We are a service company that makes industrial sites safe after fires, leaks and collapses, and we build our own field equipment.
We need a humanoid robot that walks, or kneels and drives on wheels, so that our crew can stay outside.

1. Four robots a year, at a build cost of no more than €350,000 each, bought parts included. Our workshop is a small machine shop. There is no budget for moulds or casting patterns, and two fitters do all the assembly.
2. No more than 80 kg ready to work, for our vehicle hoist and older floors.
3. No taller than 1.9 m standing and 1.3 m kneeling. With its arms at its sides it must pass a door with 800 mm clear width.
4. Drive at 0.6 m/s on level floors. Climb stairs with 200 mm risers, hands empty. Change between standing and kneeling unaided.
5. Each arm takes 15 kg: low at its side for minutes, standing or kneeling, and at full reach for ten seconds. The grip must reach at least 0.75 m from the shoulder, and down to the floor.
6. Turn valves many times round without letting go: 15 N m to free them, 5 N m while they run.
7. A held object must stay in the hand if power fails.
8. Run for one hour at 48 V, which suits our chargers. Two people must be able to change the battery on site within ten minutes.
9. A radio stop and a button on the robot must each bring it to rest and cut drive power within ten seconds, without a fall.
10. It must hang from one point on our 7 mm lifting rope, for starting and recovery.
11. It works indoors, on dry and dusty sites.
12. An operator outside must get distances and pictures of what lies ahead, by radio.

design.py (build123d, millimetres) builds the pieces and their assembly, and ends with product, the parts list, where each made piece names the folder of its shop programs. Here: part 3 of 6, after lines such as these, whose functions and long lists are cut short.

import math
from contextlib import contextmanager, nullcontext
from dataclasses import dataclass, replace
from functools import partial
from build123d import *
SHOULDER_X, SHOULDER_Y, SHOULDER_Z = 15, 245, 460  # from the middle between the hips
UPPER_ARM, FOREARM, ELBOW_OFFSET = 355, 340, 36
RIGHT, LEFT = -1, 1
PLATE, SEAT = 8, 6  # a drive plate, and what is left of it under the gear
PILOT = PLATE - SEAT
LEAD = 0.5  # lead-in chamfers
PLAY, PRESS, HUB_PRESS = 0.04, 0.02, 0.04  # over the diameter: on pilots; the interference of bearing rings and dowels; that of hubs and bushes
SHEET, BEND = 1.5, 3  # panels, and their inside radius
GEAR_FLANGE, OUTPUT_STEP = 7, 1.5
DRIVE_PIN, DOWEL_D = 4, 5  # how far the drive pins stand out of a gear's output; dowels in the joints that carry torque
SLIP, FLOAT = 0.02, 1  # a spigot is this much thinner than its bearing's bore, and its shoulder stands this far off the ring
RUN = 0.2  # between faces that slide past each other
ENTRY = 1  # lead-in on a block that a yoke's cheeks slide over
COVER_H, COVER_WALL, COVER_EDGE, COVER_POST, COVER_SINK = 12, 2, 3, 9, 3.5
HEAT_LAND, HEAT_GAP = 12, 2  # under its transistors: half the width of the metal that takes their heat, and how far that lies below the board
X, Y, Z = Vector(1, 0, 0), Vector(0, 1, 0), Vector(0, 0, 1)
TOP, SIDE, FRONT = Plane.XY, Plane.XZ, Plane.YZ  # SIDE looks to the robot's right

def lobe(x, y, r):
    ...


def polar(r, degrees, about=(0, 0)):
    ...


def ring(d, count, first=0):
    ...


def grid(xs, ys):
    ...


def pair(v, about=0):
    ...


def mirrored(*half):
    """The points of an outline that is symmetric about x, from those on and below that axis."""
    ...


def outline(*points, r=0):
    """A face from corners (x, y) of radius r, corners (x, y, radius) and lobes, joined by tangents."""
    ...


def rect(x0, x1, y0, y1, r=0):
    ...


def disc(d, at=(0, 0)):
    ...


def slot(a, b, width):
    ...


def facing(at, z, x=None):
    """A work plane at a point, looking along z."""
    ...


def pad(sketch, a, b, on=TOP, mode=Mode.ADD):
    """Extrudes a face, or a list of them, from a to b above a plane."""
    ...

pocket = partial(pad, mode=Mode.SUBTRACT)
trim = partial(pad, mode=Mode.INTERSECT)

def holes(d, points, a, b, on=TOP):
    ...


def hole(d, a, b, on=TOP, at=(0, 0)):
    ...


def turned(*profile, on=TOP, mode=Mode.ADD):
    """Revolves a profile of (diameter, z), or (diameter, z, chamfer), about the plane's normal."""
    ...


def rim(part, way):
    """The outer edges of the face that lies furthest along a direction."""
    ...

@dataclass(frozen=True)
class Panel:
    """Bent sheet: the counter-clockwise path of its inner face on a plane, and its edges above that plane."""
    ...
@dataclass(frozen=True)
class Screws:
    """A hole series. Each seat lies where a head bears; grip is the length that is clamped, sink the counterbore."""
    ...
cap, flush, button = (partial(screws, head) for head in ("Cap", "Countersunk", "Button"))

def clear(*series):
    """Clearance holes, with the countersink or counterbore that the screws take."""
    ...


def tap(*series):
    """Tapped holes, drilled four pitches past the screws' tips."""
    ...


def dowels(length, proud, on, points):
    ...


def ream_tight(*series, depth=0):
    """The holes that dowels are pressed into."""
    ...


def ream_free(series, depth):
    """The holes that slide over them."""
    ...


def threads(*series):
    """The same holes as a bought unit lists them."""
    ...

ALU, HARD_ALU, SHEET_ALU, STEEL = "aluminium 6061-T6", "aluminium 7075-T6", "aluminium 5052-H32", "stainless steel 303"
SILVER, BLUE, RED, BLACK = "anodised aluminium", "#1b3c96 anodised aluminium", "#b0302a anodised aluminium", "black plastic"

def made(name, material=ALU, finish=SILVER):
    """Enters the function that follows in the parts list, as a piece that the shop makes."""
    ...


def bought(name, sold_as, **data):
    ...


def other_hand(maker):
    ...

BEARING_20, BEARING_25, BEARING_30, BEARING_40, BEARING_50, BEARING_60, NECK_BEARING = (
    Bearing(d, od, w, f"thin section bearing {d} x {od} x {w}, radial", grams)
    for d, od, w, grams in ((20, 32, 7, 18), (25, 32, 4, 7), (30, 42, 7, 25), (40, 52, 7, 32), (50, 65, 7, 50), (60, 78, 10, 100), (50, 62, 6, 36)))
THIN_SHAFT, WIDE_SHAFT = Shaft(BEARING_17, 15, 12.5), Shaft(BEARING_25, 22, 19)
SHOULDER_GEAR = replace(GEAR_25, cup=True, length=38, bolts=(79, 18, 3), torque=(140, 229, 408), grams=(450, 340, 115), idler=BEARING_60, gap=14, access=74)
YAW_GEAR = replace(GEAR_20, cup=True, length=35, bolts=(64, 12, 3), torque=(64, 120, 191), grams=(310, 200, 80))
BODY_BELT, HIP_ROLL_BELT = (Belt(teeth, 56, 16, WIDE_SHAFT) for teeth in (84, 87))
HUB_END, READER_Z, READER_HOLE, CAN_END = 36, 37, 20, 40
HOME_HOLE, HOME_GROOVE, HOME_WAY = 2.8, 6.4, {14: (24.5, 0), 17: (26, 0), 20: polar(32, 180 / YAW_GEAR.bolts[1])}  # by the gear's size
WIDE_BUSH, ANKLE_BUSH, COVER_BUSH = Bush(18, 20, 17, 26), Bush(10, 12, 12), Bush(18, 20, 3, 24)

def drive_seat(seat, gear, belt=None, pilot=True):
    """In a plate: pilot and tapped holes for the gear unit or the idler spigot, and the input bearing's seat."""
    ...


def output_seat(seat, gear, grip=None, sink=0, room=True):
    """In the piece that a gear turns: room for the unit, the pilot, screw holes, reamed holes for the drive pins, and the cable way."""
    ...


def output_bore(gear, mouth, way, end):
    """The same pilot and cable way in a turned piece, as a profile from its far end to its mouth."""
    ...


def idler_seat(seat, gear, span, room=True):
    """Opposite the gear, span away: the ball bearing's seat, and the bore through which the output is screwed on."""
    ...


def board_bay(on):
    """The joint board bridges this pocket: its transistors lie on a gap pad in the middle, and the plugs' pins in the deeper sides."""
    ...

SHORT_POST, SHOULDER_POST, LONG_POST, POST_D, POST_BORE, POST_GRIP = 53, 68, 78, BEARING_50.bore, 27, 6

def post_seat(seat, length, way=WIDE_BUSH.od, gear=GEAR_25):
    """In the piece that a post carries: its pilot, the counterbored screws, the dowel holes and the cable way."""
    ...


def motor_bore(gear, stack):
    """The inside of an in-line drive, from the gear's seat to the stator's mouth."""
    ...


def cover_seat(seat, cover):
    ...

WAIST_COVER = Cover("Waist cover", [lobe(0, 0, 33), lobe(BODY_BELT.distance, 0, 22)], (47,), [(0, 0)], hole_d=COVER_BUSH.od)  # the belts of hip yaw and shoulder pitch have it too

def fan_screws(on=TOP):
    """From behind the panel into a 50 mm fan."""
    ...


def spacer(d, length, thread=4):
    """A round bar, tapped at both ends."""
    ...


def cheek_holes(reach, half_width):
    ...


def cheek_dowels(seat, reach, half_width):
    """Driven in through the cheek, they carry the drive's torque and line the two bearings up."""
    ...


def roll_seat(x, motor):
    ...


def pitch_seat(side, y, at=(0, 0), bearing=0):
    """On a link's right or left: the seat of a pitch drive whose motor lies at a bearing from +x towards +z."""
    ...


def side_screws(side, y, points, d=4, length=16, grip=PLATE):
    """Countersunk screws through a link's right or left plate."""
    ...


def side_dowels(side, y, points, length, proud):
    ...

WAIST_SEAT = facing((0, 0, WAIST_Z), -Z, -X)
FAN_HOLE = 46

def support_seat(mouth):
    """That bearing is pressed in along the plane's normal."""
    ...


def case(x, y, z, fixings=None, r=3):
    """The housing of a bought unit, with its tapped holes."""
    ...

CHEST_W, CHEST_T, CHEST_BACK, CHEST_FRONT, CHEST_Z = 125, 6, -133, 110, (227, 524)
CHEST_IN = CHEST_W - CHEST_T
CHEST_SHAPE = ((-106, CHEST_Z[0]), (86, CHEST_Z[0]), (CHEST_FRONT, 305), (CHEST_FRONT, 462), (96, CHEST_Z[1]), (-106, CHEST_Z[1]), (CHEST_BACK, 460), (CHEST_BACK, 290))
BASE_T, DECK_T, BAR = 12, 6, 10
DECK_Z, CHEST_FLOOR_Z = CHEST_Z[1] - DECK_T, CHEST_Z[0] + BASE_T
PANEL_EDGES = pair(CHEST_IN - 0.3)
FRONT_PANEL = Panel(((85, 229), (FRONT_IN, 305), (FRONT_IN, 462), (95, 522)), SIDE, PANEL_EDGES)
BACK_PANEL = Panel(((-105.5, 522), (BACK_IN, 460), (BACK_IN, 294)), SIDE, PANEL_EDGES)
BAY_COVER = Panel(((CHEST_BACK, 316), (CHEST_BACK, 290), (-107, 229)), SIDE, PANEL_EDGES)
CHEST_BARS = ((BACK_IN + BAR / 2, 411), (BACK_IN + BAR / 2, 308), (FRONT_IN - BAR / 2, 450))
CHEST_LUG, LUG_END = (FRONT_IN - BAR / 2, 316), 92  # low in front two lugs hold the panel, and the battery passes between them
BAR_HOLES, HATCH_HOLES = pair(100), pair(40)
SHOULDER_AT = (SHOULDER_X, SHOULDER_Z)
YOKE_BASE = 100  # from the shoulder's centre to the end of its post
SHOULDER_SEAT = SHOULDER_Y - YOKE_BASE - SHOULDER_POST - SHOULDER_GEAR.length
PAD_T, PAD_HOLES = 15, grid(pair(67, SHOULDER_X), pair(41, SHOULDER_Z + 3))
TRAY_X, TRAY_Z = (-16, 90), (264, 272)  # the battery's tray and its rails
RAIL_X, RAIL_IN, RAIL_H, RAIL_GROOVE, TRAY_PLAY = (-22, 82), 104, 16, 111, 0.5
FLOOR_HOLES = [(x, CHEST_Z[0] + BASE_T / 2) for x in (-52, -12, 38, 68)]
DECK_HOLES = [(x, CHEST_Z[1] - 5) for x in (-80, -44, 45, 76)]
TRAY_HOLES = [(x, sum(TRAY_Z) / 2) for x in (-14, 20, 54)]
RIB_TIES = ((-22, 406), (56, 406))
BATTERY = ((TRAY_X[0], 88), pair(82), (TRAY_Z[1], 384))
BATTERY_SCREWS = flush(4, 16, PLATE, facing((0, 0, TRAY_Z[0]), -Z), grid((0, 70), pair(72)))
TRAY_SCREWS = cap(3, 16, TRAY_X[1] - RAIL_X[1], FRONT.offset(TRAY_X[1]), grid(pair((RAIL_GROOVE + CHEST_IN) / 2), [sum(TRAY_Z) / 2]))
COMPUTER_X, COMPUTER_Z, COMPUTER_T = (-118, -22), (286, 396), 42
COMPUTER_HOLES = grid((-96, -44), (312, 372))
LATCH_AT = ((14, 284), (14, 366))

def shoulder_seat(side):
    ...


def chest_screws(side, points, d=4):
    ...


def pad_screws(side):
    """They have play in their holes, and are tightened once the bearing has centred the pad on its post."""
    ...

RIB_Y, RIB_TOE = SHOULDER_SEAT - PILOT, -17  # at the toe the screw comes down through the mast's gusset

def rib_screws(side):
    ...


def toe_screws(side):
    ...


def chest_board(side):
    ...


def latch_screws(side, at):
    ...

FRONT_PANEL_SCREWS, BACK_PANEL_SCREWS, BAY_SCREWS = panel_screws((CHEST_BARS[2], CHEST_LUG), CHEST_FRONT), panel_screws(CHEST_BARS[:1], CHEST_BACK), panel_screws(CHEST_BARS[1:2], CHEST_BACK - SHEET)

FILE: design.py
@made("Chest side right")
def make_chest_side_right():
    with BuildPart() as plate:
        pad(outline(*CHEST_SHAPE, r=8), CHEST_IN, CHEST_W, SIDE)
        chamfer(rim(plate, -Y), 1)
        bays = [rect(-116, -64, 400, 462, r=8), rect(-112, -26, 322, 362, r=8), rect(-100, -26, 246, 302, r=8), rect(-16, 30, 294, 356, r=8), rect(-12, 100, 386, 400, r=6)]
        pocket(bays, CHEST_IN, CHEST_IN + 4, SIDE)
        hole(84, CHEST_IN, CHEST_W, SIDE, SHOULDER_AT)
        board_bay(chest_board(RIGHT))
        pocket([slot((-100, 286 + 7 * k), (-92, 286 + 7 * k), 3.2) for k in range(-2, 2)], CHEST_IN, CHEST_W, SIDE)  # vents
        holes(3.4, ((-90, 491), (-90, 440), *grid((-12, 15, 42), [312]), (-28, 346), (15, 346), (15, 378)), CHEST_IN, CHEST_W, SIDE)  # for cable ties
        clear(chest_screws(RIGHT, [*CHEST_BARS, CHEST_LUG, *FLOOR_HOLES, *DECK_HOLES, *TRAY_HOLES, *RIB_TIES]), chest_screws(RIGHT, COMPUTER_HOLES, 3))
        tap(pad_screws(RIGHT), *(latch_screws(RIGHT, at) for at in LATCH_AT))
    return plate.part


@made("Chest side left")
def make_chest_side_left():
    return other_hand(make_chest_side_right)


@made("Shoulder pad")
def make_shoulder_pad():
    with BuildPart() as boss:
        pad(rect(*pair(77, SHOULDER_X), *pair(50, SHOULDER_Z + 3), r=12), CHEST_W, CHEST_W + PAD_T, SIDE)
        chamfer(rim(boss, -Y), 3)
        support_seat(facing((SHOULDER_X, -CHEST_W, SHOULDER_Z), -Y))
        pocket([rect(SHOULDER_X + s * 38, SHOULDER_X + s * 72, *pair(33, SHOULDER_Z + 3), r=6) for s in (-1, 1)], CHEST_W, CHEST_W + PAD_T - 3, SIDE)
        clear(pad_screws(RIGHT))
    return boss.part


@made("Shoulder rib right")
def make_shoulder_rib_right():
    """Hangs from the deck and holds the shoulder's pitch drive."""
    with BuildPart() as rib:
        pad(outline((-78, DECK_Z), (-78, 440, 12), (-28, 397, 10), (70, 397, 12), (70, DECK_Z)), SHOULDER_SEAT - SEAT, SHOULDER_SEAT + PILOT, SIDE)
        drive_seat(shoulder_seat(RIGHT), SHOULDER_GEAR, BODY_BELT)
        cover_seat(shoulder_seat(RIGHT), WAIST_COVER)
        pocket(rect(-60, -28, 490, 510, r=6), SHOULDER_SEAT - SEAT, SHOULDER_SEAT + PILOT, SIDE)
        clear(rib_tie_screws(RIGHT))
        tap(rib_screws(RIGHT), toe_screws(RIGHT))
    return rib.part


def rib_tie_screws(side):
    return Screws("Countersunk", 4, 16, PLATE, tuple(facing((x, side * (SHOULDER_SEAT - SEAT), z), Y * -side).location for x, z in RIB_TIES))


@made("Shoulder rib left")
def make_shoulder_rib_left():
    return other_hand(make_shoulder_rib_right)


@made("Rib tie")
def make_rib_tie():
    return spacer(10, CHEST_IN - SHOULDER_SEAT - PILOT)


@made("Chest bar")
def make_chest_bar():
    with BuildPart() as bar:
        pad(rect(*pair(BAR / 2), *pair(BAR / 2)), *pair(CHEST_IN), SIDE)
        tap(chest_screws(RIGHT, [(0, 0)]), chest_screws(LEFT, [(0, 0)]))
        holes(3, grid((*BAR_HOLES, *HATCH_HOLES), [0]), *pair(BAR / 2), FRONT)
    return bar.part


@made("Chest lug")
def make_chest_lug():
    with BuildPart() as lug:
        pad(rect(*pair(BAR / 2), *pair(BAR / 2)), LUG_END, CHEST_IN, SIDE)
        tap(chest_screws(RIGHT, [(0, 0)]))
        hole(3, *pair(BAR / 2), FRONT, (BAR_HOLES[0], 0))
    return lug.part


# The bay low in the back: name, what is bought, finish, grams, x, y, height
CONTACTOR = ("DC contactor 48 V 100 A, 12 V coil, with precharge resistor, 60 A main fuse, seven slow fuses of 15 A, and seven keyed, latching feed plugs "
             "that also carry the logic supply, both stop lines and CAN")
BAY_UNITS = (("Contactor", CONTACTOR, BLACK, 260, (-100, -44), (-114, -58), 42),
             ("Converter", "DC converter 48 V to 12 V 20 A and 5 V 5 A, current limited, with 10 A input fuse", "aluminium", 320, (-100, -48), (44, 114), 30),
             ("Supercapacitor", "supercapacitor module 16 V 36 F, six cells of 220 F, 25 x 70, in two rows, with a 30 A fuse link on its terminal and balancing resistors",
              "#2a4f8f plastic", 350, (-79, -25), (-46, 32), 84),  # from 12 V down to 9 V it gives 110 W for 10 s
             ("Battery socket", "floating blind-mate battery socket 100 A, keyed, with charge and thermistor contacts, on its pedestal", BLACK, 60, (-44, TRAY_X[0]), (46, 76), 62),
             ("Main switch", "rotary battery isolator switch, two poles, 60 V 100 A", BLACK, 150, (-102, -80), pair(24), 58))
KNOB_Z = 277
OUTER_HOLES, UNIT_FOOT, UNIT_FOOT_T = (74, 106), 10, 4
FEED_PLUG, FEED_SOCKET = (10, 6, 10), 4  # how far a plug stands out, its width and height; depth of its socket
FEED_PLUGS = (*((-66 - 8 * k, 257) for k in range(5)), (-96, 273), (-108, 247))  # y, z: the five through the waist, then the arms


def outboard(y):
    return max(map(abs, y)) > OUTER_HOLES[1]


def bay_screws(x, y):
    """The two outer units are screwed from below, where the chest overhangs the pelvis. Those between them have feet, and are screwed from above."""
    if outboard(y):
        return flush(4, 20, BASE_T, facing((0, 0, CHEST_Z[0]), -Z), [(sum(x) / 2, -math.copysign(v, y[0])) for v in OUTER_HOLES])
    return cap(4, 12, UNIT_FOOT_T, TOP.offset(CHEST_FLOOR_Z + UNIT_FOOT_T), grid([sum(x) / 2], (y[0] - UNIT_FOOT / 2, y[1] + UNIT_FOOT / 2)))


def plug_section(at=(0, 0)):
    """One corner is cut off, as a key."""
    (left, right), (low, high) = pair(FEED_PLUG[1] / 2, at[0]), pair(FEED_PLUG[2] / 2, at[1])
    return outline((left, low), (right, low), (right, high - 2), (right - 2, high), (left, high))


def make_bay_unit(name, x, y, height):
    with BuildPart() as unit:
        add(case(x, y, (CHEST_FLOOR_Z, CHEST_FLOOR_Z + height), bay_screws(x, y) if outboard(y) else None))
        if not outboard(y):
            pad(rect(*pair(7, sum(x) / 2), y[0] - UNIT_FOOT, y[1] + UNIT_FOOT, r=3), CHEST_FLOOR_Z, CHEST_FLOOR_Z + UNIT_FOOT_T)
            clear(bay_screws(x, y))
        if name == "Contactor":
            pocket([plug_section(at) for at in FEED_PLUGS], x[1] - FEED_SOCKET, x[1], FRONT)
        if name == "Main switch":  # a hand turns it through the notch in the bay cover
            pad(disc(26, (0, KNOB_Z)), x[0] - 5, x[0], FRONT)
            pad(slot((0, KNOB_Z - 8), (0, KNOB_Z + 8), 8), x[0] - 17, x[0] - 5, FRONT)
    return unit.part


for name, sold_as, finish, grams, x, y, height in BAY_UNITS:
    tapped = {"threads": threads(bay_screws(x, y))} if outboard(y) else {}
    bought(name, sold_as, material="ABS", finish=finish, grams=grams, **tapped)(partial(make_bay_unit, name, x, y, height))


@bought("Feed plug", CONTACTOR, material="PA6", finish="yellow plastic", grams=3)
def make_feed_plug():
    """With the battery out, a hand pulls it; it passes the waist's bush, so the torso lifts off and the feeds stay in the pelvis and legs."""
    with BuildPart() as plug:
        pad(plug_section(), -FEED_SOCKET, FEED_PLUG[0], FRONT)
    return plug.part


@made("Chest floor")
def make_chest_floor():
    with BuildPart() as floor:
        pad(rect(-102, 84, *pair(CHEST_IN)), CHEST_Z[0], CHEST_FLOOR_Z)
        post_seat(WAIST_SEAT, LONG_POST)
        bays = [rect(-38, 14, -102, -36, r=8), rect(-22, 14, 36, 102, r=8), *(rect(20, 74, s * 36, s * 102, r=8) for s in (-1, 1)), rect(34, 74, *pair(30), r=8)]
        bays += [rect(*box, r=6) for box in ((-96, -80, -104, -36), (-96, -82, 36, 104), (-64, -44, -104, -58), (-66, -38, 44, 104), (-84, -32, -30, 28))]
        pocket(bays, CHEST_Z[0] + 3, CHEST_FLOOR_Z)
        for _, _, _, _, x, y, _ in BAY_UNITS:
            (clear if outboard(y) else tap)(bay_screws(x, y))
        tap(chest_screws(RIGHT, FLOOR_HOLES), chest_screws(LEFT, FLOOR_HOLES))
    return floor.part


@made("Battery rail")
def make_battery_rail():
    """About its own middle height, so that it serves the left side turned over."""
    lift = Pos(0, 0, -sum(TRAY_Z) / 2)
    with BuildPart() as rail:
        pad(rect(*RAIL_X, *pair(RAIL_H / 2)), RAIL_IN, CHEST_IN, SIDE)
        pocket(rect(*RAIL_X, *pair((PLATE + TRAY_PLAY) / 2)), RAIL_IN, RAIL_GROOVE, SIDE)
        holes(4, [(x, 0) for x, _ in TRAY_HOLES], RAIL_GROOVE, CHEST_IN, SIDE)
        tap(replace(TRAY_SCREWS, seats=TRAY_SCREWS.seats[:1]).moved(lift))
    return rail.part


@made("Battery tray")
def make_battery_tray():
    """It slides in the rails until its ears meet their ends, and is screwed there."""
    (back, front), side, ear = TRAY_X, RAIL_GROOVE - TRAY_PLAY, CHEST_IN - TRAY_PLAY
    with BuildPart() as tray:
        pad(outline(*mirrored((back, 5 - side), (back + 12, -side), (RAIL_X[1], -side), (RAIL_X[1], -ear), (front, -ear))), *TRAY_Z)
        holes(7, [(RAIL_X[1] - 3.5, y) for y in pair(side)], *TRAY_Z)  # reliefs for the rails' corners
        pocket([rect(-6, 80, s * 5, s * 64, r=8) for s in (-1, 1)] + [rect(8, 62, s * 72, s * 100, r=8) for s in (-1, 1)], *TRAY_Z)
        clear(BATTERY_SCREWS, TRAY_SCREWS)
    return tray.part


@bought("Battery", "lithium-ion battery 48 V 13 Ah, 80 A, in a case with a handle and threaded inserts, with protection board, thermistor and shrouded blind-mate plug",
        material="ABS", finish="#2b2f36 plastic", grams=3900, threads=threads(BATTERY_SCREWS))
def make_battery():
    (_, front), _, (bottom, top) = BATTERY
    grip = pair(6, (bottom + top) / 2)
    with BuildPart() as battery:
        pad(rect(front - 6, front + 19, *pair(52), r=6), *grip)
        pocket(rect(front - 6, front + 14, *pair(45), r=3), *grip)
        add(case(*BATTERY, BATTERY_SCREWS, r=6))
    return battery.part


@bought("Computer", "mini computer 12 V 35 W with five CAN channels", material="aluminium", finish="dark grey paint", grams=480, threads=threads(chest_screws(RIGHT, COMPUTER_HOLES, 3)))
def make_computer():
    with BuildPart() as computer:
        pad(rect(*COMPUTER_X, *COMPUTER_Z, r=10), CHEST_IN - COMPUTER_T, CHEST_IN, SIDE)
        pocket([rect(COMPUTER_X[0] + 12, COMPUTER_X[1] - 12, *pair(2, z)) for z in range(302, 386, 13)], CHEST_IN - COMPUTER_T, CHEST_IN - COMPUTER_T + 4, SIDE)
        tap(chest_screws(RIGHT, COMPUTER_HOLES, 3))
    return computer.part


@bought("Spring clip", "stainless spring clip 46 x 9 for a tether strap", material="stainless steel", finish="stainless steel", grams=6)
def make_spring_clip():
    with BuildPart() as clip:
        pad(outline((23, 0), (23, 3), (4, 3), (-4, 7), (-23, 7), (-23, 6), (-4, 6), (3, 2), (3, 0)), *pair(4.5), facing((0, 0, 0), -Y, X))
        holes(3.4, [(10, 0), (19, 0)], 0, 3)
    return clip.part


# ---------------------------------------------------------------- the back
BACK_FACE = facing((CHEST_BACK, 0, 0), -X, -Y)  # x to the robot's right, y up
CHEST_FANS = [Plane(BACK_FACE.location * Pos(x, 378)) for x in pair(84)]
DISPLAY_Z, SOCKET_Z = 392, 342
ROUTER_Z = (420, 604)
HATCH_W, HATCH_Z, HATCH_T, HATCH_LAP, BAY_NOTCH = 50, (298, 368), 3, 6, 32  # the fuses' hatch; below it the bay cover is open this far down its slope
HATCH_FACE = BACK_FACE.offset(HATCH_T)
HATCH_SCREWS = button(3, 10, HATCH_T + SHEET, HATCH_FACE, grid(HATCH_HOLES, [CHEST_BARS[1][1]]))
FUSE_X, FUSE_Z, FUSE_T = (14, 42), (318, 360), 24
FUSE_SCREWS = flush(3, 12, HATCH_T, HATCH_FACE, grid([sum(FUSE_X) / 2], pair(14, sum(FUSE_Z) / 2)))


def from_inside(points, d=3):
    return button(d, 2 * d + 2, SHEET, Plane(BACK_FACE.location * Pos(0, 0, -SHEET) * Rot(0, 180, 0)), points)


DISPLAY_SCREWS, ROUTER_SCREWS = from_inside([(x, DISPLAY_Z) for x in pair(42)]), from_inside([(x, 432) for x in pair(70)], 4)
ROUTER_STAY = Panel(((CHEST_BACK + SHEET, CHEST_Z[1] + 36), (CHEST_BACK + SHEET, CHEST_Z[1] + SHEET), (-78, CHEST_Z[1] + SHEET)), SIDE, pair(24))
STAY_BACK_SCREWS, STAY_DECK_SCREWS = from_inside([(x, CHEST_Z[1] + 26) for x in pair(14)], 4), button(4, 6, SHEET, TOP.offset(CHEST_Z[1] + SHEET), [(-90, y) for y in pair(14)])


@made("Chest front panel", SHEET_ALU)
def make_chest_front_panel():
    with BuildPart() as panel:
        pad(FRONT_PANEL.section(), *PANEL_EDGES, SIDE)
        clear(FRONT_PANEL_SCREWS)
    return panel.part


@made("Chest back panel", SHEET_ALU)
def make_chest_back_panel():
    with BuildPart() as panel:
        pad(BACK_PANEL.section(), *PANEL_EDGES, SIDE)
        for fan in CHEST_FANS:
            hole(FAN_HOLE, -SHEET, 0, fan)
            clear(fan_screws(fan))
        pocket([rect(*pair(HATCH_W - HATCH_LAP), FUSE_Z[0] - 2, HATCH_Z[1] - HATCH_LAP, r=2), slot((-12, DISPLAY_Z), (12, DISPLAY_Z), 10)], -SHEET, 0, BACK_FACE)
        clear(BACK_PANEL_SCREWS, BAY_SCREWS, HATCH_SCREWS, DISPLAY_SCREWS, ROUTER_SCREWS)
    return panel.part


@made("Bay cover", SHEET_ALU, BLUE)
def make_bay_cover():
    with BuildPart() as cover:
        pad(BAY_COVER.section(), *PANEL_EDGES, SIDE)
        pocket(rect(-40, BAY_NOTCH, *pair(HATCH_W + 1), r=6), -20, 1, BAY_COVER.face(1))
        clear(BAY_SCREWS)
    return cover.part


@made("Fuse hatch", SHEET_ALU)
def make_fuse_hatch():
    with BuildPart() as hatch:
        pad(rect(*pair(HATCH_W), *HATCH_Z, r=3), 0, HATCH_T, BACK_FACE)
        hole(16.2, 0, HATCH_T, BACK_FACE, (0, SOCKET_Z))
        clear(HATCH_SCREWS, FUSE_SCREWS)
    return hatch.part


@bought("Fuse block", "fuse block 58 V with six mini blade fuses and a blocking diode 10 A", material="PA6", finish=BLACK, grams=40, threads=threads(FUSE_SCREWS))
def make_fuse_block():
    with BuildPart() as block:
        pad(rect(*FUSE_X, *FUSE_Z, r=2), -FUSE_T, 0, BACK_FACE)
        tap(FUSE_SCREWS)
    return block.part


@made("Router stay", SHEET_ALU)
def make_router_stay():
    with BuildPart() as stay:
        pad(ROUTER_STAY.section(), *ROUTER_STAY.edges, SIDE)
        clear(STAY_BACK_SCREWS, STAY_DECK_SCREWS)
    return stay.part


DISPLAY = "character display 20 x 4 in a bezel, 5 V, backlit"


@bought("Display", DISPLAY, material="ABS", finish=BLACK, grams=45, threads=threads(DISPLAY_SCREWS))
def make_display():
    with BuildPart() as bezel:
        pad(rect(*pair(48), *pair(20, DISPLAY_Z), r=2), 0, 10, BACK_FACE)
        pocket(rect(*pair(37), *pair(13, DISPLAY_Z)), 8, 10, BACK_FACE)
        tap(DISPLAY_SCREWS)
    return bezel.part


@bought("Display glass", DISPLAY, material="glass", finish="#6f86ff plastic", grams=10)
def make_display_glass():
    with BuildPart() as glass:
        pad(rect(*pair(37), *pair(13, DISPLAY_Z)), 8, 9.5, BACK_FACE)
    return glass.part


SOCKET = "circular connector 16 mm, 4 shrouded female contacts, keyed, for the charger, with its nut"


@bought("Power socket", SOCKET, material="brass", finish="nickel", grams=18, threads=[{"male": True, "d": 16, "pitch": 1, "from": [0, 0, -HATCH_T], "to": [0, 0, -10]}])
def make_power_socket():
    with BuildPart() as socket:
        turned((0, -10), (16, -10), (16, 0), (22, 0), (22, 2), (18, 2), (18, 9, LEAD), (13, 9), (13, 7), (0, 7))
        holes(1.5, ring(7, 4, 45), 0, 7)
    return socket.part


@bought("Socket nut", SOCKET, material="brass", finish="nickel", grams=3, threads=[{"male": False, "d": 16, "pitch": 1, "from": [0, 0, -HATCH_T], "to": [0, 0, -HATCH_T - 3]}])
def make_socket_nut():
    with BuildPart() as nut:
        pad(outline(*ring(22, 6)), -HATCH_T - 3, -HATCH_T)
        hole(16, -HATCH_T - 3, -HATCH_T)
    return nut.part


@bought("Router", "wireless router with three aerials, 12 V 20 W", material="ABS", finish=BLACK, grams=750, threads=threads(ROUTER_SCREWS, STAY_BACK_SCREWS))
def make_router():
    low, high = ROUTER_Z
    with BuildPart() as router:
        pad(outline((CHEST_BACK, low + 4), (-166, low), (-172, high), (-160, high), (CHEST_BACK, high - 34)), *pair(135), SIDE)
        trim(outline((-135, low), (135, low), (118, high), (-118, high)), -180, CHEST_BACK, FRONT)
        for side in (RIGHT, LEFT):
            pocket([rect(-158, -142, *pair(2, z)) for z in range(low + 24, high - 50, 10)], -side * 120, -side * 136, SIDE)  # vents
        pocket([rect(*pair(3, y), low + 14, low + 17) for y in range(-70, 71, 20)], -168, -165.5, FRONT)  # status lamps
        for y in (-90, 0, 90):
            pad(disc(11, (-164, y)), high - 6, high + 16)
            pad(outline((y - 13, high + 14), (y + 13, high + 14), (y + 7, high + 176), (y - 7, high + 176), r=2), -167, -159, FRONT)
        tap(ROUTER_SCREWS, STAY_BACK_SCREWS)
    return router.part


# ================================================================ deck and head
DECK = CHEST_Z[1]
MAST_X, MAST_W, MAST_TOP = (14, 24), 108, 772
GUSSET_H = 116  # two gussets stand behind the mast, over the shoulder ribs
NECK_X, NECK_W, NECK_TOP = (42, 52), 34, 700
CAGE_X, CAGE_W, CAGE_Z, CAGE_WALL, CAGE_GAP = (NECK_X[1], 199), 104, (654, 694), 6, 52
CAGE_CORNERS, CAGE_RAIL, CAGE_POST = (24, 40), 9, 10  # radii behind and in front; two rails run round them, from the back to a post beside the gap
ARCH_X, ARCH_TOP = (108, 116), 750
CAMERA_DIP, CAMERA_LIFT, CAMERA_SEAT_T = 10, 7, 4
CAMERA_BASE = Plane(Pos(sum(ARCH_X) / 2, 0, ARCH_TOP + CAMERA_LIFT) * Rot(0, CAMERA_DIP, 0))
TILT_AT, FORK_IN, FORK_T = (180, 0, 690), 38, 6
CRADLE_Z = (654, 660)
LAMP_AT, LAMP_D, LAMP_Z = (-20, 76), 50, (DECK + 86, DECK + 206)
RADIO_X, RADIO_Y, RADIO_Z = (-51, 5), (-120, -52), (DECK + 32, DECK + 108)
RELAY_X, RELAY_Y, RELAY_H = (30, 79), (-120, -62), 82
UNDER_DECK = facing((0, 0, DECK_Z), -Z)  # y is reversed on it


def deck_screws(*points):
    return flush(4, 16, DECK_T, UNDER_DECK, [(x, -y) for x, y in points])


MAST_SCREWS = deck_screws(*((sum(MAST_X) / 2, y) for y in (*pair(52), *pair(98))))
GUSSET_SCREWS = flush(4, 20, MAST_X[1] - MAST_X[0], FRONT.offset(MAST_X[1]), grid([0], (DECK + 26, DECK + 90)))
NECK_SCREWS = deck_screws(*((sum(NECK_X) / 2, y) for y in (-24, 0, 24)))
LAMP_SCREWS = deck_screws(*(polar(16, a, LAMP_AT) for a in (0, 120, 240)))
RADIO_SCREWS, RELAY_SCREWS = deck_screws((-36, -96), (-10, -70)), deck_screws((42, -96), (66, -78))
DECK_CABLE_X = -45
FORK_Y = FORK_IN + FORK_T / 2
CAGE_SCREWS = flush(4, 16, 10, facing((NECK_X[0], 0, 0), -X, -Y), grid(pair(22), (663, 687)))
FORK_SCREWS = flush(3, 16, CAGE_WALL, facing((CAGE_X[0], 0, 0), -X, -Y), grid(pair(FORK_Y), (664, 686)))
ARCH_SCREWS = cap(3, 14, 9, TOP.offset(CAGE_Z[1] + 9), [(sum(ARCH_X) / 2, y) for y in pair(CAGE_W - CAGE_WALL / 2)], sink=60)
CAMERA_SEAT_SCREWS = flush(3, 12, 8, facing((sum(ARCH_X) / 2, 0, ARCH_TOP - 8), -Z), [(0, y) for y in pair(9)])
CAMERA_SCREWS = flush(3, 8, CAMERA_SEAT_T, CAMERA_BASE.offset(-CAMERA_SEAT_T).reverse(), grid([-17], pair(9)))
LIDAR_SCREWS = flush(3, 12, 6, facing((TILT_AT[0], 0, CRADLE_Z[0]), -Z), grid(pair(20), pair(20)))
EYE_SCREWS = flush(3, 12, 6, facing((TILT_AT[0] - 8, 0, CRADLE_Z[1]), Z), [(x, 0) for x in pair(8)])
SERVO_FACE = facing((TILT_AT[0], FORK_IN + FORK_T, TILT_AT[2]), Y, -X)
SERVO_SCREWS = flush(3, 12, FORK_T, facing((TILT_AT[0], FORK_IN, TILT_AT[2]), -Y, -X), grid((22, 42), pair(11)))
HORN_SCREWS = button(3, 10, 5, facing((TILT_AT[0], FORK_IN - 6, TILT_AT[2]), -Y), ring(14, 2, 90))


@made("Deck")
def make_deck():
    with BuildPart() as deck:
        pad(rect(-102, 92, *pair(CHEST_IN)), DECK_Z, DECK)
        pad([rect(-102, 92, s * 104, s * CHEST_IN) for s in (-1, 1)], DECK_Z - 4, DECK_Z)
        pocket(slot((DECK_CABLE_X, -22), (DECK_CABLE_X, 22), 30), DECK_Z, DECK)
        pocket([rect(-96, -54, s * 48, s * 98, r=8) for s in (-1, 1)] + [rect(58, 86, *pair(28), r=8), rect(30, 86, 48, 98, r=8), rect(-24, 34, *pair(28), r=8)], DECK_Z, DECK - 2)
        clear(rib_screws(RIGHT), rib_screws(LEFT), toe_screws(RIGHT), toe_screws(LEFT), MAST_SCREWS, NECK_SCREWS, LAMP_SCREWS, RADIO_SCREWS, RELAY_SCREWS)
        tap(STAY_DECK_SCREWS, chest_screws(RIGHT, DECK_HOLES), chest_screws(LEFT, DECK_HOLES))
    return deck.part


@made("Mast")
def make_mast():
    """The robot hangs from the eye at its top."""
    with BuildPart() as mast:
        pad(outline((-MAST_W, DECK), (MAST_W, DECK), (MAST_W - 4, 600, 20), (46, 650, 20), lobe(0, MAST_TOP - 18, 18), (-46, 650, 20), (4 - MAST_W, 600, 20)), *MAST_X, FRONT)
        windows = [outline((s * (RIB_Y + 6), DECK + 18), (s * 92, DECK + 18), (s * 90, 594), (s * (RIB_Y + 6), 632), r=7) for s in (-1, 1)]
        pocket([*windows, rect(*pair(RIB_Y - 6), DECK + 14, 636, r=7), outline((-26, 654), (26, 654), (0, 722), r=7)], *MAST_X, FRONT)
        hole(20, *MAST_X, FRONT, (0, MAST_TOP - 18))
        clear(*(GUSSET_SCREWS.moved(Pos(0, y, 0)) for y in pair(RIB_Y)))
        tap(MAST_SCREWS)
    return mast.part


@made("Mast gusset")
def make_mast_gusset():
    """It takes the rope's pull fore and aft down to a shoulder rib."""
    foot, front, top = DECK + 10, MAST_X[0], DECK + GUSSET_H
    with BuildPart() as gusset:
        pad(outline((RIB_TOE - 7, DECK), (front, DECK), (front, top), (front - 12, top, 3), (RIB_TOE + 7, foot, 3.2), (RIB_TOE - 7, foot, 2)), *pair(PLATE / 2), SIDE)
        clear(toe_screws(0))
        tap(GUSSET_SCREWS)
    return gusset.part


@made("Neck", finish=BLUE)
def make_neck():
    with BuildPart() as neck:
        pad(outline((-NECK_W, DECK), (NECK_W, DECK), (NECK_W, NECK_TOP, 6), (-NECK_W, NECK_TOP, 6)), *NECK_X, FRONT)
        pocket(rect(*pair(NECK_W - 12), DECK + 20, CAGE_Z[0] - 8, r=8), *NECK_X, FRONT)
        hole(WIDE_BUSH.od, *NECK_X, FRONT, (0, sum(CAGE_Z) / 2))
        clear(CAGE_SCREWS)
        tap(NECK_SCREWS)
    return neck.part


@made("Head cage", finish=RED)
def make_head_cage():
    (back, front), (rear_r, front_r) = CAGE_X, CAGE_CORNERS
    with BuildPart() as cage:
        pad(outline(*mirrored((back, -CAGE_W, rear_r), (front, -CAGE_W, front_r))), *CAGE_Z)
        pocket(outline(*mirrored((back + CAGE_WALL, CAGE_WALL - CAGE_W, rear_r - CAGE_WALL), (front - CAGE_WALL, CAGE_WALL - CAGE_W, front_r - CAGE_WALL))), *CAGE_Z)
        pocket(rect(front - 20, front + 1, *pair(CAGE_GAP)), *CAGE_Z)
        pocket([rect(s * (CAGE_GAP + CAGE_POST), s * (CAGE_W + 1), CAGE_Z[0] + CAGE_RAIL, CAGE_Z[1] - CAGE_RAIL) for s in (-1, 1)], back, front, FRONT)
        hole(WIDE_BUSH.od + 0.5, back, back + CAGE_WALL, FRONT, (0, sum(CAGE_Z) / 2))
        clear(FORK_SCREWS)
        tap(CAGE_SCREWS, ARCH_SCREWS)
    return cage.part


@made("Head arch", finish=RED)
def make_head_arch():
    foot = CAGE_Z[1]
    with BuildPart() as arch:
        pad(outline((-CAGE_W - 2, foot), (-CAGE_W + 18, foot), (-CAGE_W + 18, ARCH_TOP - 8, 30), (CAGE_W - 18, ARCH_TOP - 8, 30), (CAGE_W - 18, foot), (CAGE_W + 2, foot), (CAGE_W + 2, foot + 9, 2),
                    (CAGE_W - 10, foot + 9, 3), (CAGE_W - 10, ARCH_TOP, 38), (10 - CAGE_W, ARCH_TOP, 38), (10 - CAGE_W, foot + 9, 3), (-CAGE_W - 2, foot + 9, 2)), *ARCH_X, FRONT)
        clear(replace(ARCH_SCREWS, sink=0), CAMERA_SEAT_SCREWS)
    return arch.part


@made("Camera seat", finish=RED)
def make_camera_seat():
    """On the arch, it dips the top camera."""
    on_base = lambda x, z: tuple(CAMERA_BASE.from_local_coords((x, 0, z)))[::2]
    (back, front), tail = ARCH_X, -23
    with BuildPart() as seat:
        pad(outline((back - 2, ARCH_TOP), (front + 2, ARCH_TOP), on_base(7, 0), on_base(tail, 0), on_base(tail, -CAMERA_SEAT_T), (*on_base(-10, -CAMERA_SEAT_T), 4.2)), *pair(14), SIDE)
        holes(CAMERA_SEAT_SCREWS.d, [tuple(at.position)[:2] for at in CAMERA_SEAT_SCREWS.seats], ARCH_TOP, ARCH_TOP + 2 * CAMERA_LIFT)
        clear(CAMERA_SCREWS)
    return seat.part


def head_fork(side):
    with BuildPart() as arm:
        x, _, z = TILT_AT
        pad(outline((CAGE_X[0] + CAGE_WALL, CAGE_Z[0] + 2), (110, CAGE_Z[0] + 8, 20), lobe(x, z, 19), (130, z + 19, 20), (CAGE_X[0] + CAGE_WALL, CAGE_Z[1] - 2)), -side * FORK_IN, -side * (FORK_IN + FORK_T), SIDE)
        pocket(outline((78, 667), (124, 675), (124, 698), (78, 688), r=4), *pair(FORK_IN + FORK_T), SIDE)
        tap(FORK_SCREWS)
        if side == LEFT:
            hole(24, *pair(FORK_IN + FORK_T), SIDE, (x, z))
            clear(SERVO_SCREWS)
        else:
            hole(6.05, *pair(FORK_IN + FORK_T), SIDE, (x, z))
    return arm.part


@made("Head arm right", finish=BLUE)
def make_head_arm_right():
    return head_fork(RIGHT)


@made("Head arm left", finish=BLUE)
def make_head_arm_left():
    return head_fork(LEFT)


@made("Lidar cradle", finish="black anodised aluminium")
def make_lidar_cradle():
    x, _, z = TILT_AT
    with BuildPart() as cradle:
        pad(outline((x - 28, CRADLE_Z[0]), (x + 28, CRADLE_Z[0]), (x + 28, CRADLE_Z[1] + 2), lobe(x, z, 13), (x - 28, CRADLE_Z[1] + 2)), *pair(FORK_IN - 1), SIDE)
        pocket(rect(x - 30, x + 30, *pair(FORK_IN - 6)), CRADLE_Z[1], z + 14)
        hole(6 - PRESS, FORK_IN - 6, FORK_IN, SIDE, (x, z))
        holes(4.5, [(x, height) for height in pair(7, z)], FORK_IN - 6, FORK_IN, SIDE)  # for the key
        clear(LIDAR_SCREWS, EYE_SCREWS, HORN_SCREWS)
    return cradle.part


SERVO = "smart servo 40 x 61 x 37, 12 V, 6 N m, with absolute encoder"


@bought("Head servo", SERVO, material="PA6", finish=BLACK, grams=120, threads=threads(SERVO_SCREWS))
def make_head_servo():
    with BuildPart() as servo:
        pad(outline(*mirrored((-3, -20, 3), (49, -20, 3))), 0, 30, SERVO_FACE)
        pad(disc(23), 0, 30, SERVO_FACE)
        hole(8.1, 0, 10, SERVO_FACE)
        tap(SERVO_SCREWS)
    return servo.part


@bought("Servo horn", SERVO, material="aluminium", finish="aluminium", grams=10, threads=threads(HORN_SCREWS))
def make_servo_horn():
    with BuildPart() as horn:
        turned((0, 9.9), (8, 9.9), (8, -0.1), (22, -0.1), (22, -FORK_T - 1), (0, -FORK_T - 1), on=SERVO_FACE)
        tap(HORN_SCREWS)
    return horn.part

@bought("Lidar", "scanning lidar 60 x 60 x 87, 30 m, 12 V 8 W", material="PC", finish=BLACK, grams=210, threads=threads(LIDAR_SCREWS))
def make_lidar():
    base = facing((TILT_AT[0], 0, CRADLE_Z[1]), Z)
    with BuildPart() as lidar:
        pad(rect(*pair(30), *pair(30), r=5), 0, 42, base)
        turned((0, 42), (54, 42), (54, 48), (46, 50), (50, 72), (56, 73), (56, 87, 3), (0, 87), on=base)
        tap(LIDAR_SCREWS)
    return lidar.part


def camera(base, fixings):
    """A 29 mm machine vision camera on its plane, looking along x."""
    lens = Plane(base.location * Pos(0, 0, 14.5) * Rot(0, 90, 0))
    with BuildPart() as body:
        pad(rect(-22, 14, *pair(14.5), r=2), 0, 29, base)
        turned((0, 14), (22, 14), (22, 19), (28, 19), (28, 27), (26, 27), (26, 33), (28.6, 33), (28.6, 44), (24, 44), (20, 41), (0, 41), on=lens)
        turned((0, -22), (12, -22), (12, -38, 2), (0, -38), on=lens)  # plug
        tap(fixings)
    return body.part


CAMERA = partial(bought, material="aluminium", finish="black paint", grams=110)
CAMERA("Top camera", "machine vision camera 29 x 29 with wide lens, 12 V 2.5 W", threads=threads(CAMERA_SCREWS))(partial(camera, CAMERA_BASE, CAMERA_SCREWS))
CAMERA("Lower camera", "machine vision camera 29 x 29 with lens, 12 V 2.5 W", threads=threads(EYE_SCREWS))(partial(camera, facing((TILT_AT[0] - 4, 0, CRADLE_Z[0]), -Z), EYE_SCREWS))
LAMP = "signal tower 50 mm with three LED tiers, 12 V 4 W"
TIER_H = (LAMP_Z[1] - LAMP_Z[0]) / 3


@bought("Lamp base", LAMP, material="ABS", finish=BLACK, grams=110, threads=threads(LAMP_SCREWS))
def make_lamp_base():
    with BuildPart() as base:
        turned((0, DECK), (46, DECK), (46, DECK + 14, 2), (22, DECK + 14), (22, DECK + 46), (LAMP_D, DECK + 54), (LAMP_D, LAMP_Z[0]), (10, LAMP_Z[0]), (10, LAMP_Z[1]),
               (LAMP_D, LAMP_Z[1]), (LAMP_D, LAMP_Z[1] + 12, 2), (0, LAMP_Z[1] + 12), on=facing((*LAMP_AT, 0), Z))
        tap(LAMP_SCREWS)
    return base.part


def make_lamp_tier():
    flutes = [(LAMP_D - 1.2 * (k % 2), 5 + k * (TIER_H - 10) / 12) for k in range(13)]
    with BuildPart() as lens:
        turned((10, 0), (LAMP_D, 0, LEAD), *flutes, (LAMP_D, TIER_H, LEAD), (10, TIER_H))
    return lens.part


TIERS = {"Green lens": "#14c486", "Red lens": "#e8251a", "Amber lens": "#ee8a14"}
for name, colour in TIERS.items():
    bought(name, LAMP, material="PC", finish=f"{colour} plastic", grams=35)(make_lamp_tier)
RADIO = "wireless emergency stop receiver 12 V, two relay contacts, on its junction base"
AERIAL_AT = (-16, -92)


@bought("Radio base", RADIO, material="ABS", finish=BLACK, grams=90, threads=threads(RADIO_SCREWS))
def make_radio_base():
    return case((RADIO_X[0] - 6, RADIO_X[1] + 3), RADIO_Y, (DECK, RADIO_Z[0]), RADIO_SCREWS)


@bought("Stop radio", RADIO, material="ABS", finish="#e6dc1e plastic", grams=220)
def make_stop_radio():
    with BuildPart() as radio:
        add(case(RADIO_X, RADIO_Y, RADIO_Z, r=5))
        pad(disc(9, (AERIAL_AT[0] - 18, AERIAL_AT[1] - 6)), RADIO_Z[1], RADIO_Z[1] + 6)
    return radio.part


@bought("Radio aerial", RADIO, material="rubber", finish="black rubber", grams=25)
def make_radio_aerial():
    with BuildPart() as aerial:
        turned((0, 0), (14, 0), (14, 40), (10, 44), (8, 120, 2), (0, 120), on=facing((*AERIAL_AT, RADIO_Z[1]), Z))
    return aerial.part


@bought("Stop box", "emergency stop box with latching button and two-channel safety relay, 12 V: two instant contacts, three delayed by 5 s", material="ABS", finish="#a83228 plastic", grams=200, threads=threads(RELAY_SCREWS))
def make_stop_box():
    with BuildPart() as box:
        add(case(RELAY_X, RELAY_Y, (DECK, DECK + RELAY_H), RELAY_SCREWS, r=2))
        turned((0, 0), (14, 0), (14, 7), (24, 7), (24, 14, 2), (0, 14), on=facing((RELAY_X[0] + 14, sum(RELAY_Y) / 2, DECK + RELAY_H), Z))
    return box.part


# ================================================================ shoulder
ROLL_SEAT, CHEEK_IN, CHEEK_R, CHEEK_W = 56, 60, 49, 46
CHEEK_BACK, CHEEK_BOSS = CHEEK_IN - ROLL_SEAT, 92  # the gear sits on a boss that reaches into the drum, so that its belt lies within the cheek
CHEEK_REACH = YOKE_BASE + PILOT
DRUM_D, DRUM_L = 100, CHEEK_IN - 0.5
SADDLE_TOP, SADDLE_FOOT, ARM_D, YAW_SEAT = -33, -57.5, 88, -106
YAW_BEARING_Z = SADDLE_FOOT - FLOAT - BEARING_60.width  # in the tube's mouth it shares the arm's bending with the gear's own bearing
SHOULDER_YAW = facing((0, 0, YAW_SEAT), -Z)
SADDLE_FLAT = 41, -45
SADDLE_GRIP, SADDLE_LEAN, SADDLE_X, SADDLE_DOWEL_X, DRUM_FLAT = 11, 30, (-7, 19), 25, 37.5
DRUM_ROW, DRUM_KEY_HOLE = (-32, -13, 6), 6.5  # blind tapped holes along each side; those on top pass the key for the saddle's screws
# The cover lies flush in the cheek, over the belt's pocket
CHEEK_FACE, CHEEK_LEDGE, CHEEK_POST, LID_PLAY = SEAT + COVER_H, 2, (37, 0), 0.3
CHEEK_POCKET = mirrored(lobe(0, 0, 42), (86, -39, 6.2))
SHOULDER_COVER_SCREW = flush(3, 8, COVER_WALL, TOP.offset(CHEEK_FACE), [CHEEK_POST])
# Two walls slope in from the base towards the drum, above and below the motor: the outer edge and the slope, width and thickness, and the rib that takes the screws
WALL_EDGE, WALL_SLOPE, WALL_W, WALL_T, WALL_RIB = (CHEEK_REACH - BASE_T - 1.5, 42), 42, 47, 2, (20, -5)
YOKE_WALL = Plane(Pos(0, *WALL_EDGE) * Rot(WALL_SLOPE, 0, 0) * Rot(0, 0, 180))
# Yoke pieces are drawn for the right arm, whose chest lies towards +y
ROLL_REAR, ROLL_FRONT = roll_seat(-ROLL_SEAT, Y), roll_seat(ROLL_SEAT, Y)
YOKE_POST = facing((0, SHOULDER_Y - SHOULDER_SEAT, 0), Y)


def shoulder_cheek_screws(seat):
    return cap(5, 16, PLATE, seat.offset(CHEEK_BACK + PLATE), cheek_holes(CHEEK_REACH, CHEEK_W), sink=CHEEK_FACE - CHEEK_BACK - PLATE)


def shoulder_cheek_dowels(seat):
    return cheek_dowels(seat.offset(CHEEK_BACK + PILOT), CHEEK_REACH, CHEEK_W)


def yoke_wall_screws(seat):
    _, y, z = YOKE_WALL.from_local_coords((0, *WALL_RIB))
    return flush(3, 8, SEAT - CHEEK_BACK, seat.offset(SEAT), grid([y], pair(z)))


@made("Shoulder base", HARD_ALU)
def make_shoulder_base():
    near, far = CHEEK_REACH - BASE_T, CHEEK_REACH
    with BuildPart() as base:
        pad(rect(*pair(CHEEK_IN), *pair(CHEEK_W)), -far, -near, SIDE)
        chamfer(rim(base, -Y), ENTRY)
        post_seat(YOKE_POST, SHOULDER_POST, 24, SHOULDER_GEAR)
        pocket(slot((0, 0), (22, 0), 8), -far + PILOT, -near, SIDE)  # the cable leaves the post here
        pocket([rect(*pair(42), s * 28, s * (CHEEK_W - 4), r=5) for s in (-1, 1)], -far, -near - 3, SIDE)
        tap(shoulder_cheek_screws(ROLL_REAR), shoulder_cheek_screws(ROLL_FRONT))
        ream_tight(shoulder_cheek_dowels(ROLL_REAR), shoulder_cheek_dowels(ROLL_FRONT))
    return base.part


def shoulder_lid(play):
    return Face(outline(*CHEEK_POCKET).outer_wire().offset_2d(CHEEK_LEDGE + play))


@made("Shoulder cheek")
def make_shoulder_cheek():
    """In the frame of its drive."""
    ledge = CHEEK_FACE - COVER_WALL
    with BuildPart() as part:
        pad(outline(*mirrored(lobe(0, 0, CHEEK_R), (CHEEK_REACH, -CHEEK_W, 4))), CHEEK_BACK, CHEEK_FACE)
        chamfer(rim(part, Z), 2)
        pad(disc(CHEEK_BOSS), -PILOT, CHEEK_BACK)
        pad(slot(*grid([BODY_BELT.distance], pair(9)), 19), 0, CHEEK_BACK)  # for the motor
        pocket(shoulder_lid(LID_PLAY), ledge, CHEEK_FACE)
        pocket(outline(*CHEEK_POCKET), SEAT, ledge)
        pad(disc(COVER_POST, CHEEK_POST), SEAT, ledge)
        drive_seat(TOP, SHOULDER_GEAR, BODY_BELT)
        clear(shoulder_cheek_screws(TOP), yoke_wall_screws(TOP))
        ream_free(shoulder_cheek_dowels(TOP), CHEEK_FACE - CHEEK_BACK)
        tap(SHOULDER_COVER_SCREW)
    return part.part


@made("Shoulder cover", SHEET_ALU, BLUE)
def make_shoulder_cover():
    with BuildPart() as lid:
        pad(shoulder_lid(0), CHEEK_FACE - COVER_WALL, CHEEK_FACE)
        clear(SHOULDER_COVER_SCREW)
    return lid.part


@made("Yoke wall", finish=BLUE)
def make_yoke_wall():
    """y runs from its edge at the base down the slope, and z out of the yoke."""
    half, (y, z), grip = CHEEK_IN, WALL_RIB, SEAT - CHEEK_BACK
    with BuildPart() as wall:
        pad(rect(*pair(half), 0, WALL_W), -WALL_T, 0)
        pad([rect(s * (half - 14), s * half, *pair(3.5, y)) for s in (-1, 1)], z - 3, 0)
        tap(*(flush(3, 8, grip, facing((s * (half + grip), y, z), X * s), [(0, 0)]) for s in (-1, 1)))
    return wall.part


def saddle_output_screws():
    return YAW_GEAR.output_screws(SHOULDER_YAW, SADDLE_GRIP, sink=20)


def drum_ray(bearing):
    """A plane through the drum's axis that looks outward, at a bearing from +y towards +z."""
    return facing((0, 0, 0), Vector(0, *polar(1, bearing)), X)


def saddle_screws():
    """From inside the drum."""
    rows = [cap(5, 20, DRUM_D / 2 - DRUM_FLAT, drum_ray(bearing).offset(-DRUM_FLAT), grid(SADDLE_X, [0])) for bearing in pair(SADDLE_LEAN, 90)]
    return rows[0] + rows[1]


SADDLE_DOWELS = dowels(16, 8, TOP.offset(-DRUM_D / 2), grid(pair(SADDLE_DOWEL_X), [0]))  # they carry the roll and yaw torque


@made("Shoulder drum")
def make_shoulder_drum():
    web = SHOULDER_GEAR.length + SHOULDER_GEAR.web - ROLL_SEAT
    with BuildPart() as drum:
        pad(disc(DRUM_D), *pair(DRUM_L), FRONT)
        chamfer(drum.edges().filter_by(GeomType.CIRCLE), LEAD)
        output_seat(ROLL_REAR, SHOULDER_GEAR)
        idler_seat(ROLL_FRONT, SHOULDER_GEAR, 2 * ROLL_SEAT)
        for s in (-1, 1):
            hole(CHEEK_BOSS + 2, s * (ROLL_SEAT - PILOT - 1), s * DRUM_L, FRONT)
        hole(THIN_SHAFT.bore - 2, -DRUM_D / 2, 0)
        ream_free(SADDLE_DOWELS, 10)
        for bearing in pair(SADDLE_LEAN, 90):
            pocket(Rot(0, 0, bearing) * rect(-DRUM_FLAT, -18, *pair(13), r=8.2), web, ROLL_SEAT - SHOULDER_GEAR.gap, FRONT)  # flats for the screws' heads
            holes(DRUM_KEY_HOLE, grid(SADDLE_X, [0]), 30, DRUM_D / 2, drum_ray(bearing))
        clear(saddle_screws())
        for bearing in (0, 180):
            holes(5, grid(DRUM_ROW, [0]), DRUM_D / 2 - 9, DRUM_D / 2, drum_ray(bearing))
    return drum.part


def saddle_profile():
    """The journal slides through the ball bearing until it seats on the gear; no shoulder meets the ring."""
    end, journal = YAW_SEAT + YAW_GEAR.length - OUTPUT_STEP, BEARING_60.bore - SLIP
    return (*output_bore(YAW_GEAR, end, 1, SADDLE_TOP), (journal, end, LEAD), (journal, SADDLE_FOOT), (ARM_D, SADDLE_FOOT), (ARM_D, SADDLE_TOP))


@made("Arm saddle")
def make_arm_saddle():
    with BuildPart() as saddle:
        turned(*saddle_profile())
        hole(DRUM_D, *pair(ARM_D), FRONT)
        pocket([rect(*pair(ARM_D / 2), s * SADDLE_FLAT[0], s * ARM_D) for s in (-1, 1)], SADDLE_FLAT[1], SADDLE_TOP)
        output_seat(SHOULDER_YAW, YAW_GEAR, SADDLE_GRIP, sink=20, room=False)
        tap(saddle_screws())
        ream_tight(SADDLE_DOWELS)
        holes(DOWEL_D + 3, grid(pair(SADDLE_DOWEL_X), [0]), -DRUM_D / 2 - 0.5, SADDLE_TOP)  # spot faces
    return saddle.part


# ================================================================ upper arm
ARM_END, ARM_BORE, CORE_SPIGOT = -200, 82, 12
ARM_W, ELBOW_R, ELBOW_AT, ELBOW_BELT_BEARING = 47, 46, (ELBOW_OFFSET, -UPPER_ARM), 120
ARM_IN, CORE_TOP = ARM_W - PLATE, ARM_END + CORE_SPIGOT
# The core flares from the tube to the fork: the height at which the plates begin, its diameter and half its depth there; its bore and the end of that; the fork's end
ARM_STEP, ARM_FLARE, ARM_DEPTH, CORE_BORE, CORE_FLOOR, CORE_END = -258, 116, 36, 66, -273, -331
ARM_BLEND = ((94, -214), (103, -232), (110, -245))
CORE_PROFILE = ((0, CORE_TOP), (ARM_BORE - RUN, CORE_TOP, LEAD), (ARM_BORE - RUN, ARM_END), (ARM_D, ARM_END), *ARM_BLEND, (ARM_FLARE, ARM_STEP), (ARM_FLARE, CORE_END), (0, CORE_END))
ARM_BACK, ARM_FRONT = ((-ARM_DEPTH, -306, 30), (-13, -346, 20)), ((ARM_DEPTH, -272, 30), (50, -306, 20))
ARM_GROOVES, ARM_GROOVE_W, ARM_GROOVE_Z = {0: 43.5, 12: 42.5, 24: 39.5}, 5, (-254, -211)  # the floor of each, by its place before and behind the middle
CORE_SCREWS = Screws("Countersunk", 4, 10, (ARM_D - ARM_BORE) / 2, tuple(facing((*polar(ARM_D / 2, a), ARM_END + 6.5), Vector(*polar(1, a)), Z).location for a in (70, 110, 250, 290)))
ARM_HOLES = (*grid((-14, 0, 14), [-266]), (-17, -322), (34, -292))
ARM_DOWELS = ((26, -266), (-26, -312))  # they carry the elbow's torque into the core
ARM_GUARD_W, ARM_GUARD_Z, GUARD_T, TUBE_FLAT = 26, (-192, -84), 4, 0.5 - ARM_D / 2
ARM_GUARD_SCREWS = flush(3, 8, GUARD_T, facing((TUBE_FLAT - GUARD_T, 0, 0), -X, Z), grid((-140, -96), [0]))
TUBE_SLOT_Z, TUBE_SLOT_W, TUBE_SLOT_L, TUBE_SLOT_DEPTH = -76, 9, 34, 5
# The joint board lies across the core's mouth, inside the tube, on a bridge that takes its heat
BRIDGE_BAR = 7
ARM_BOARD = TOP.offset(CORE_TOP + BRIDGE_BAR)
BOARD_BRIDGE_SCREWS = flush(3, 12, BRIDGE_BAR - HEAT_GAP, ARM_BOARD.offset(-HEAT_GAP), ring(73.5, 2, 13))


def elbow_seat(side):
    return pitch_seat(side, ARM_W - SEAT, ELBOW_AT, ELBOW_BELT_BEARING)


def arm_screws(side):
    return side_screws(side, ARM_W, ARM_HOLES, 3, 14)


def arm_dowels(side):
    return side_dowels(side, ARM_IN, ARM_DOWELS, 12, 5)


def tube_profile():
    shoulder, end = YAW_SEAT - YAW_BEARING_Z, YAW_SEAT - ARM_END
    mouth, room = shoulder - BEARING_60.width, BEARING_60.od - 3
    return ((BEARING_60.seat, mouth, LEAD), (BEARING_60.seat, shoulder), (room, shoulder), (room, -PILOT), *motor_bore(YAW_GEAR, 14), (ARM_BORE, CAN_END), (ARM_BORE, end, LEAD),
            (ARM_D, end, LEAD), (ARM_D, mouth, LEAD))


@made("Upper arm tube")
def make_upper_arm_tube():
    """In the frame of the yaw drive that it houses."""
    in_drive = SHOULDER_YAW.location.inverse()
    back = Plane(in_drive * FRONT.location)
    with BuildPart() as tube:
        turned(*tube_profile())
        tap(YAW_GEAR.flange_screws())
        holes(11, ring(66, YAW_GEAR.bolts[1], 180 / YAW_GEAR.bolts[1])[1:], 9, CAN_END)  # between the flange screws they lighten the bulkhead
        hole(HOME_HOLE, 0, CAN_END, at=HOME_WAY[YAW_GEAR.size])
        pocket(rect(*pair(ARM_GUARD_W / 2), *ARM_GUARD_Z), -ARM_D / 2, TUBE_FLAT, back)
        pocket(slot(*grid(pair((TUBE_SLOT_L - TUBE_SLOT_W) / 2), [TUBE_SLOT_Z]), TUBE_SLOT_W), -ARM_D / 2, TUBE_SLOT_DEPTH - ARM_D / 2, back)
        clear(CORE_SCREWS.moved(in_drive))
        tap(ARM_GUARD_SCREWS.moved(in_drive))
    return tube.part


@made("Upper arm guard")
def make_upper_arm_guard():
    """A strip on a flat along the back of the tube."""
    with BuildPart() as guard:
        pad(rect(*pair(ARM_GUARD_W / 2), ARM_GUARD_Z[0] + RUN, ARM_GUARD_Z[1] - RUN, r=3), TUBE_FLAT - GUARD_T, TUBE_FLAT, FRONT)
        chamfer(rim(guard, -X), 2)
        clear(ARM_GUARD_SCREWS)
    return guard.part
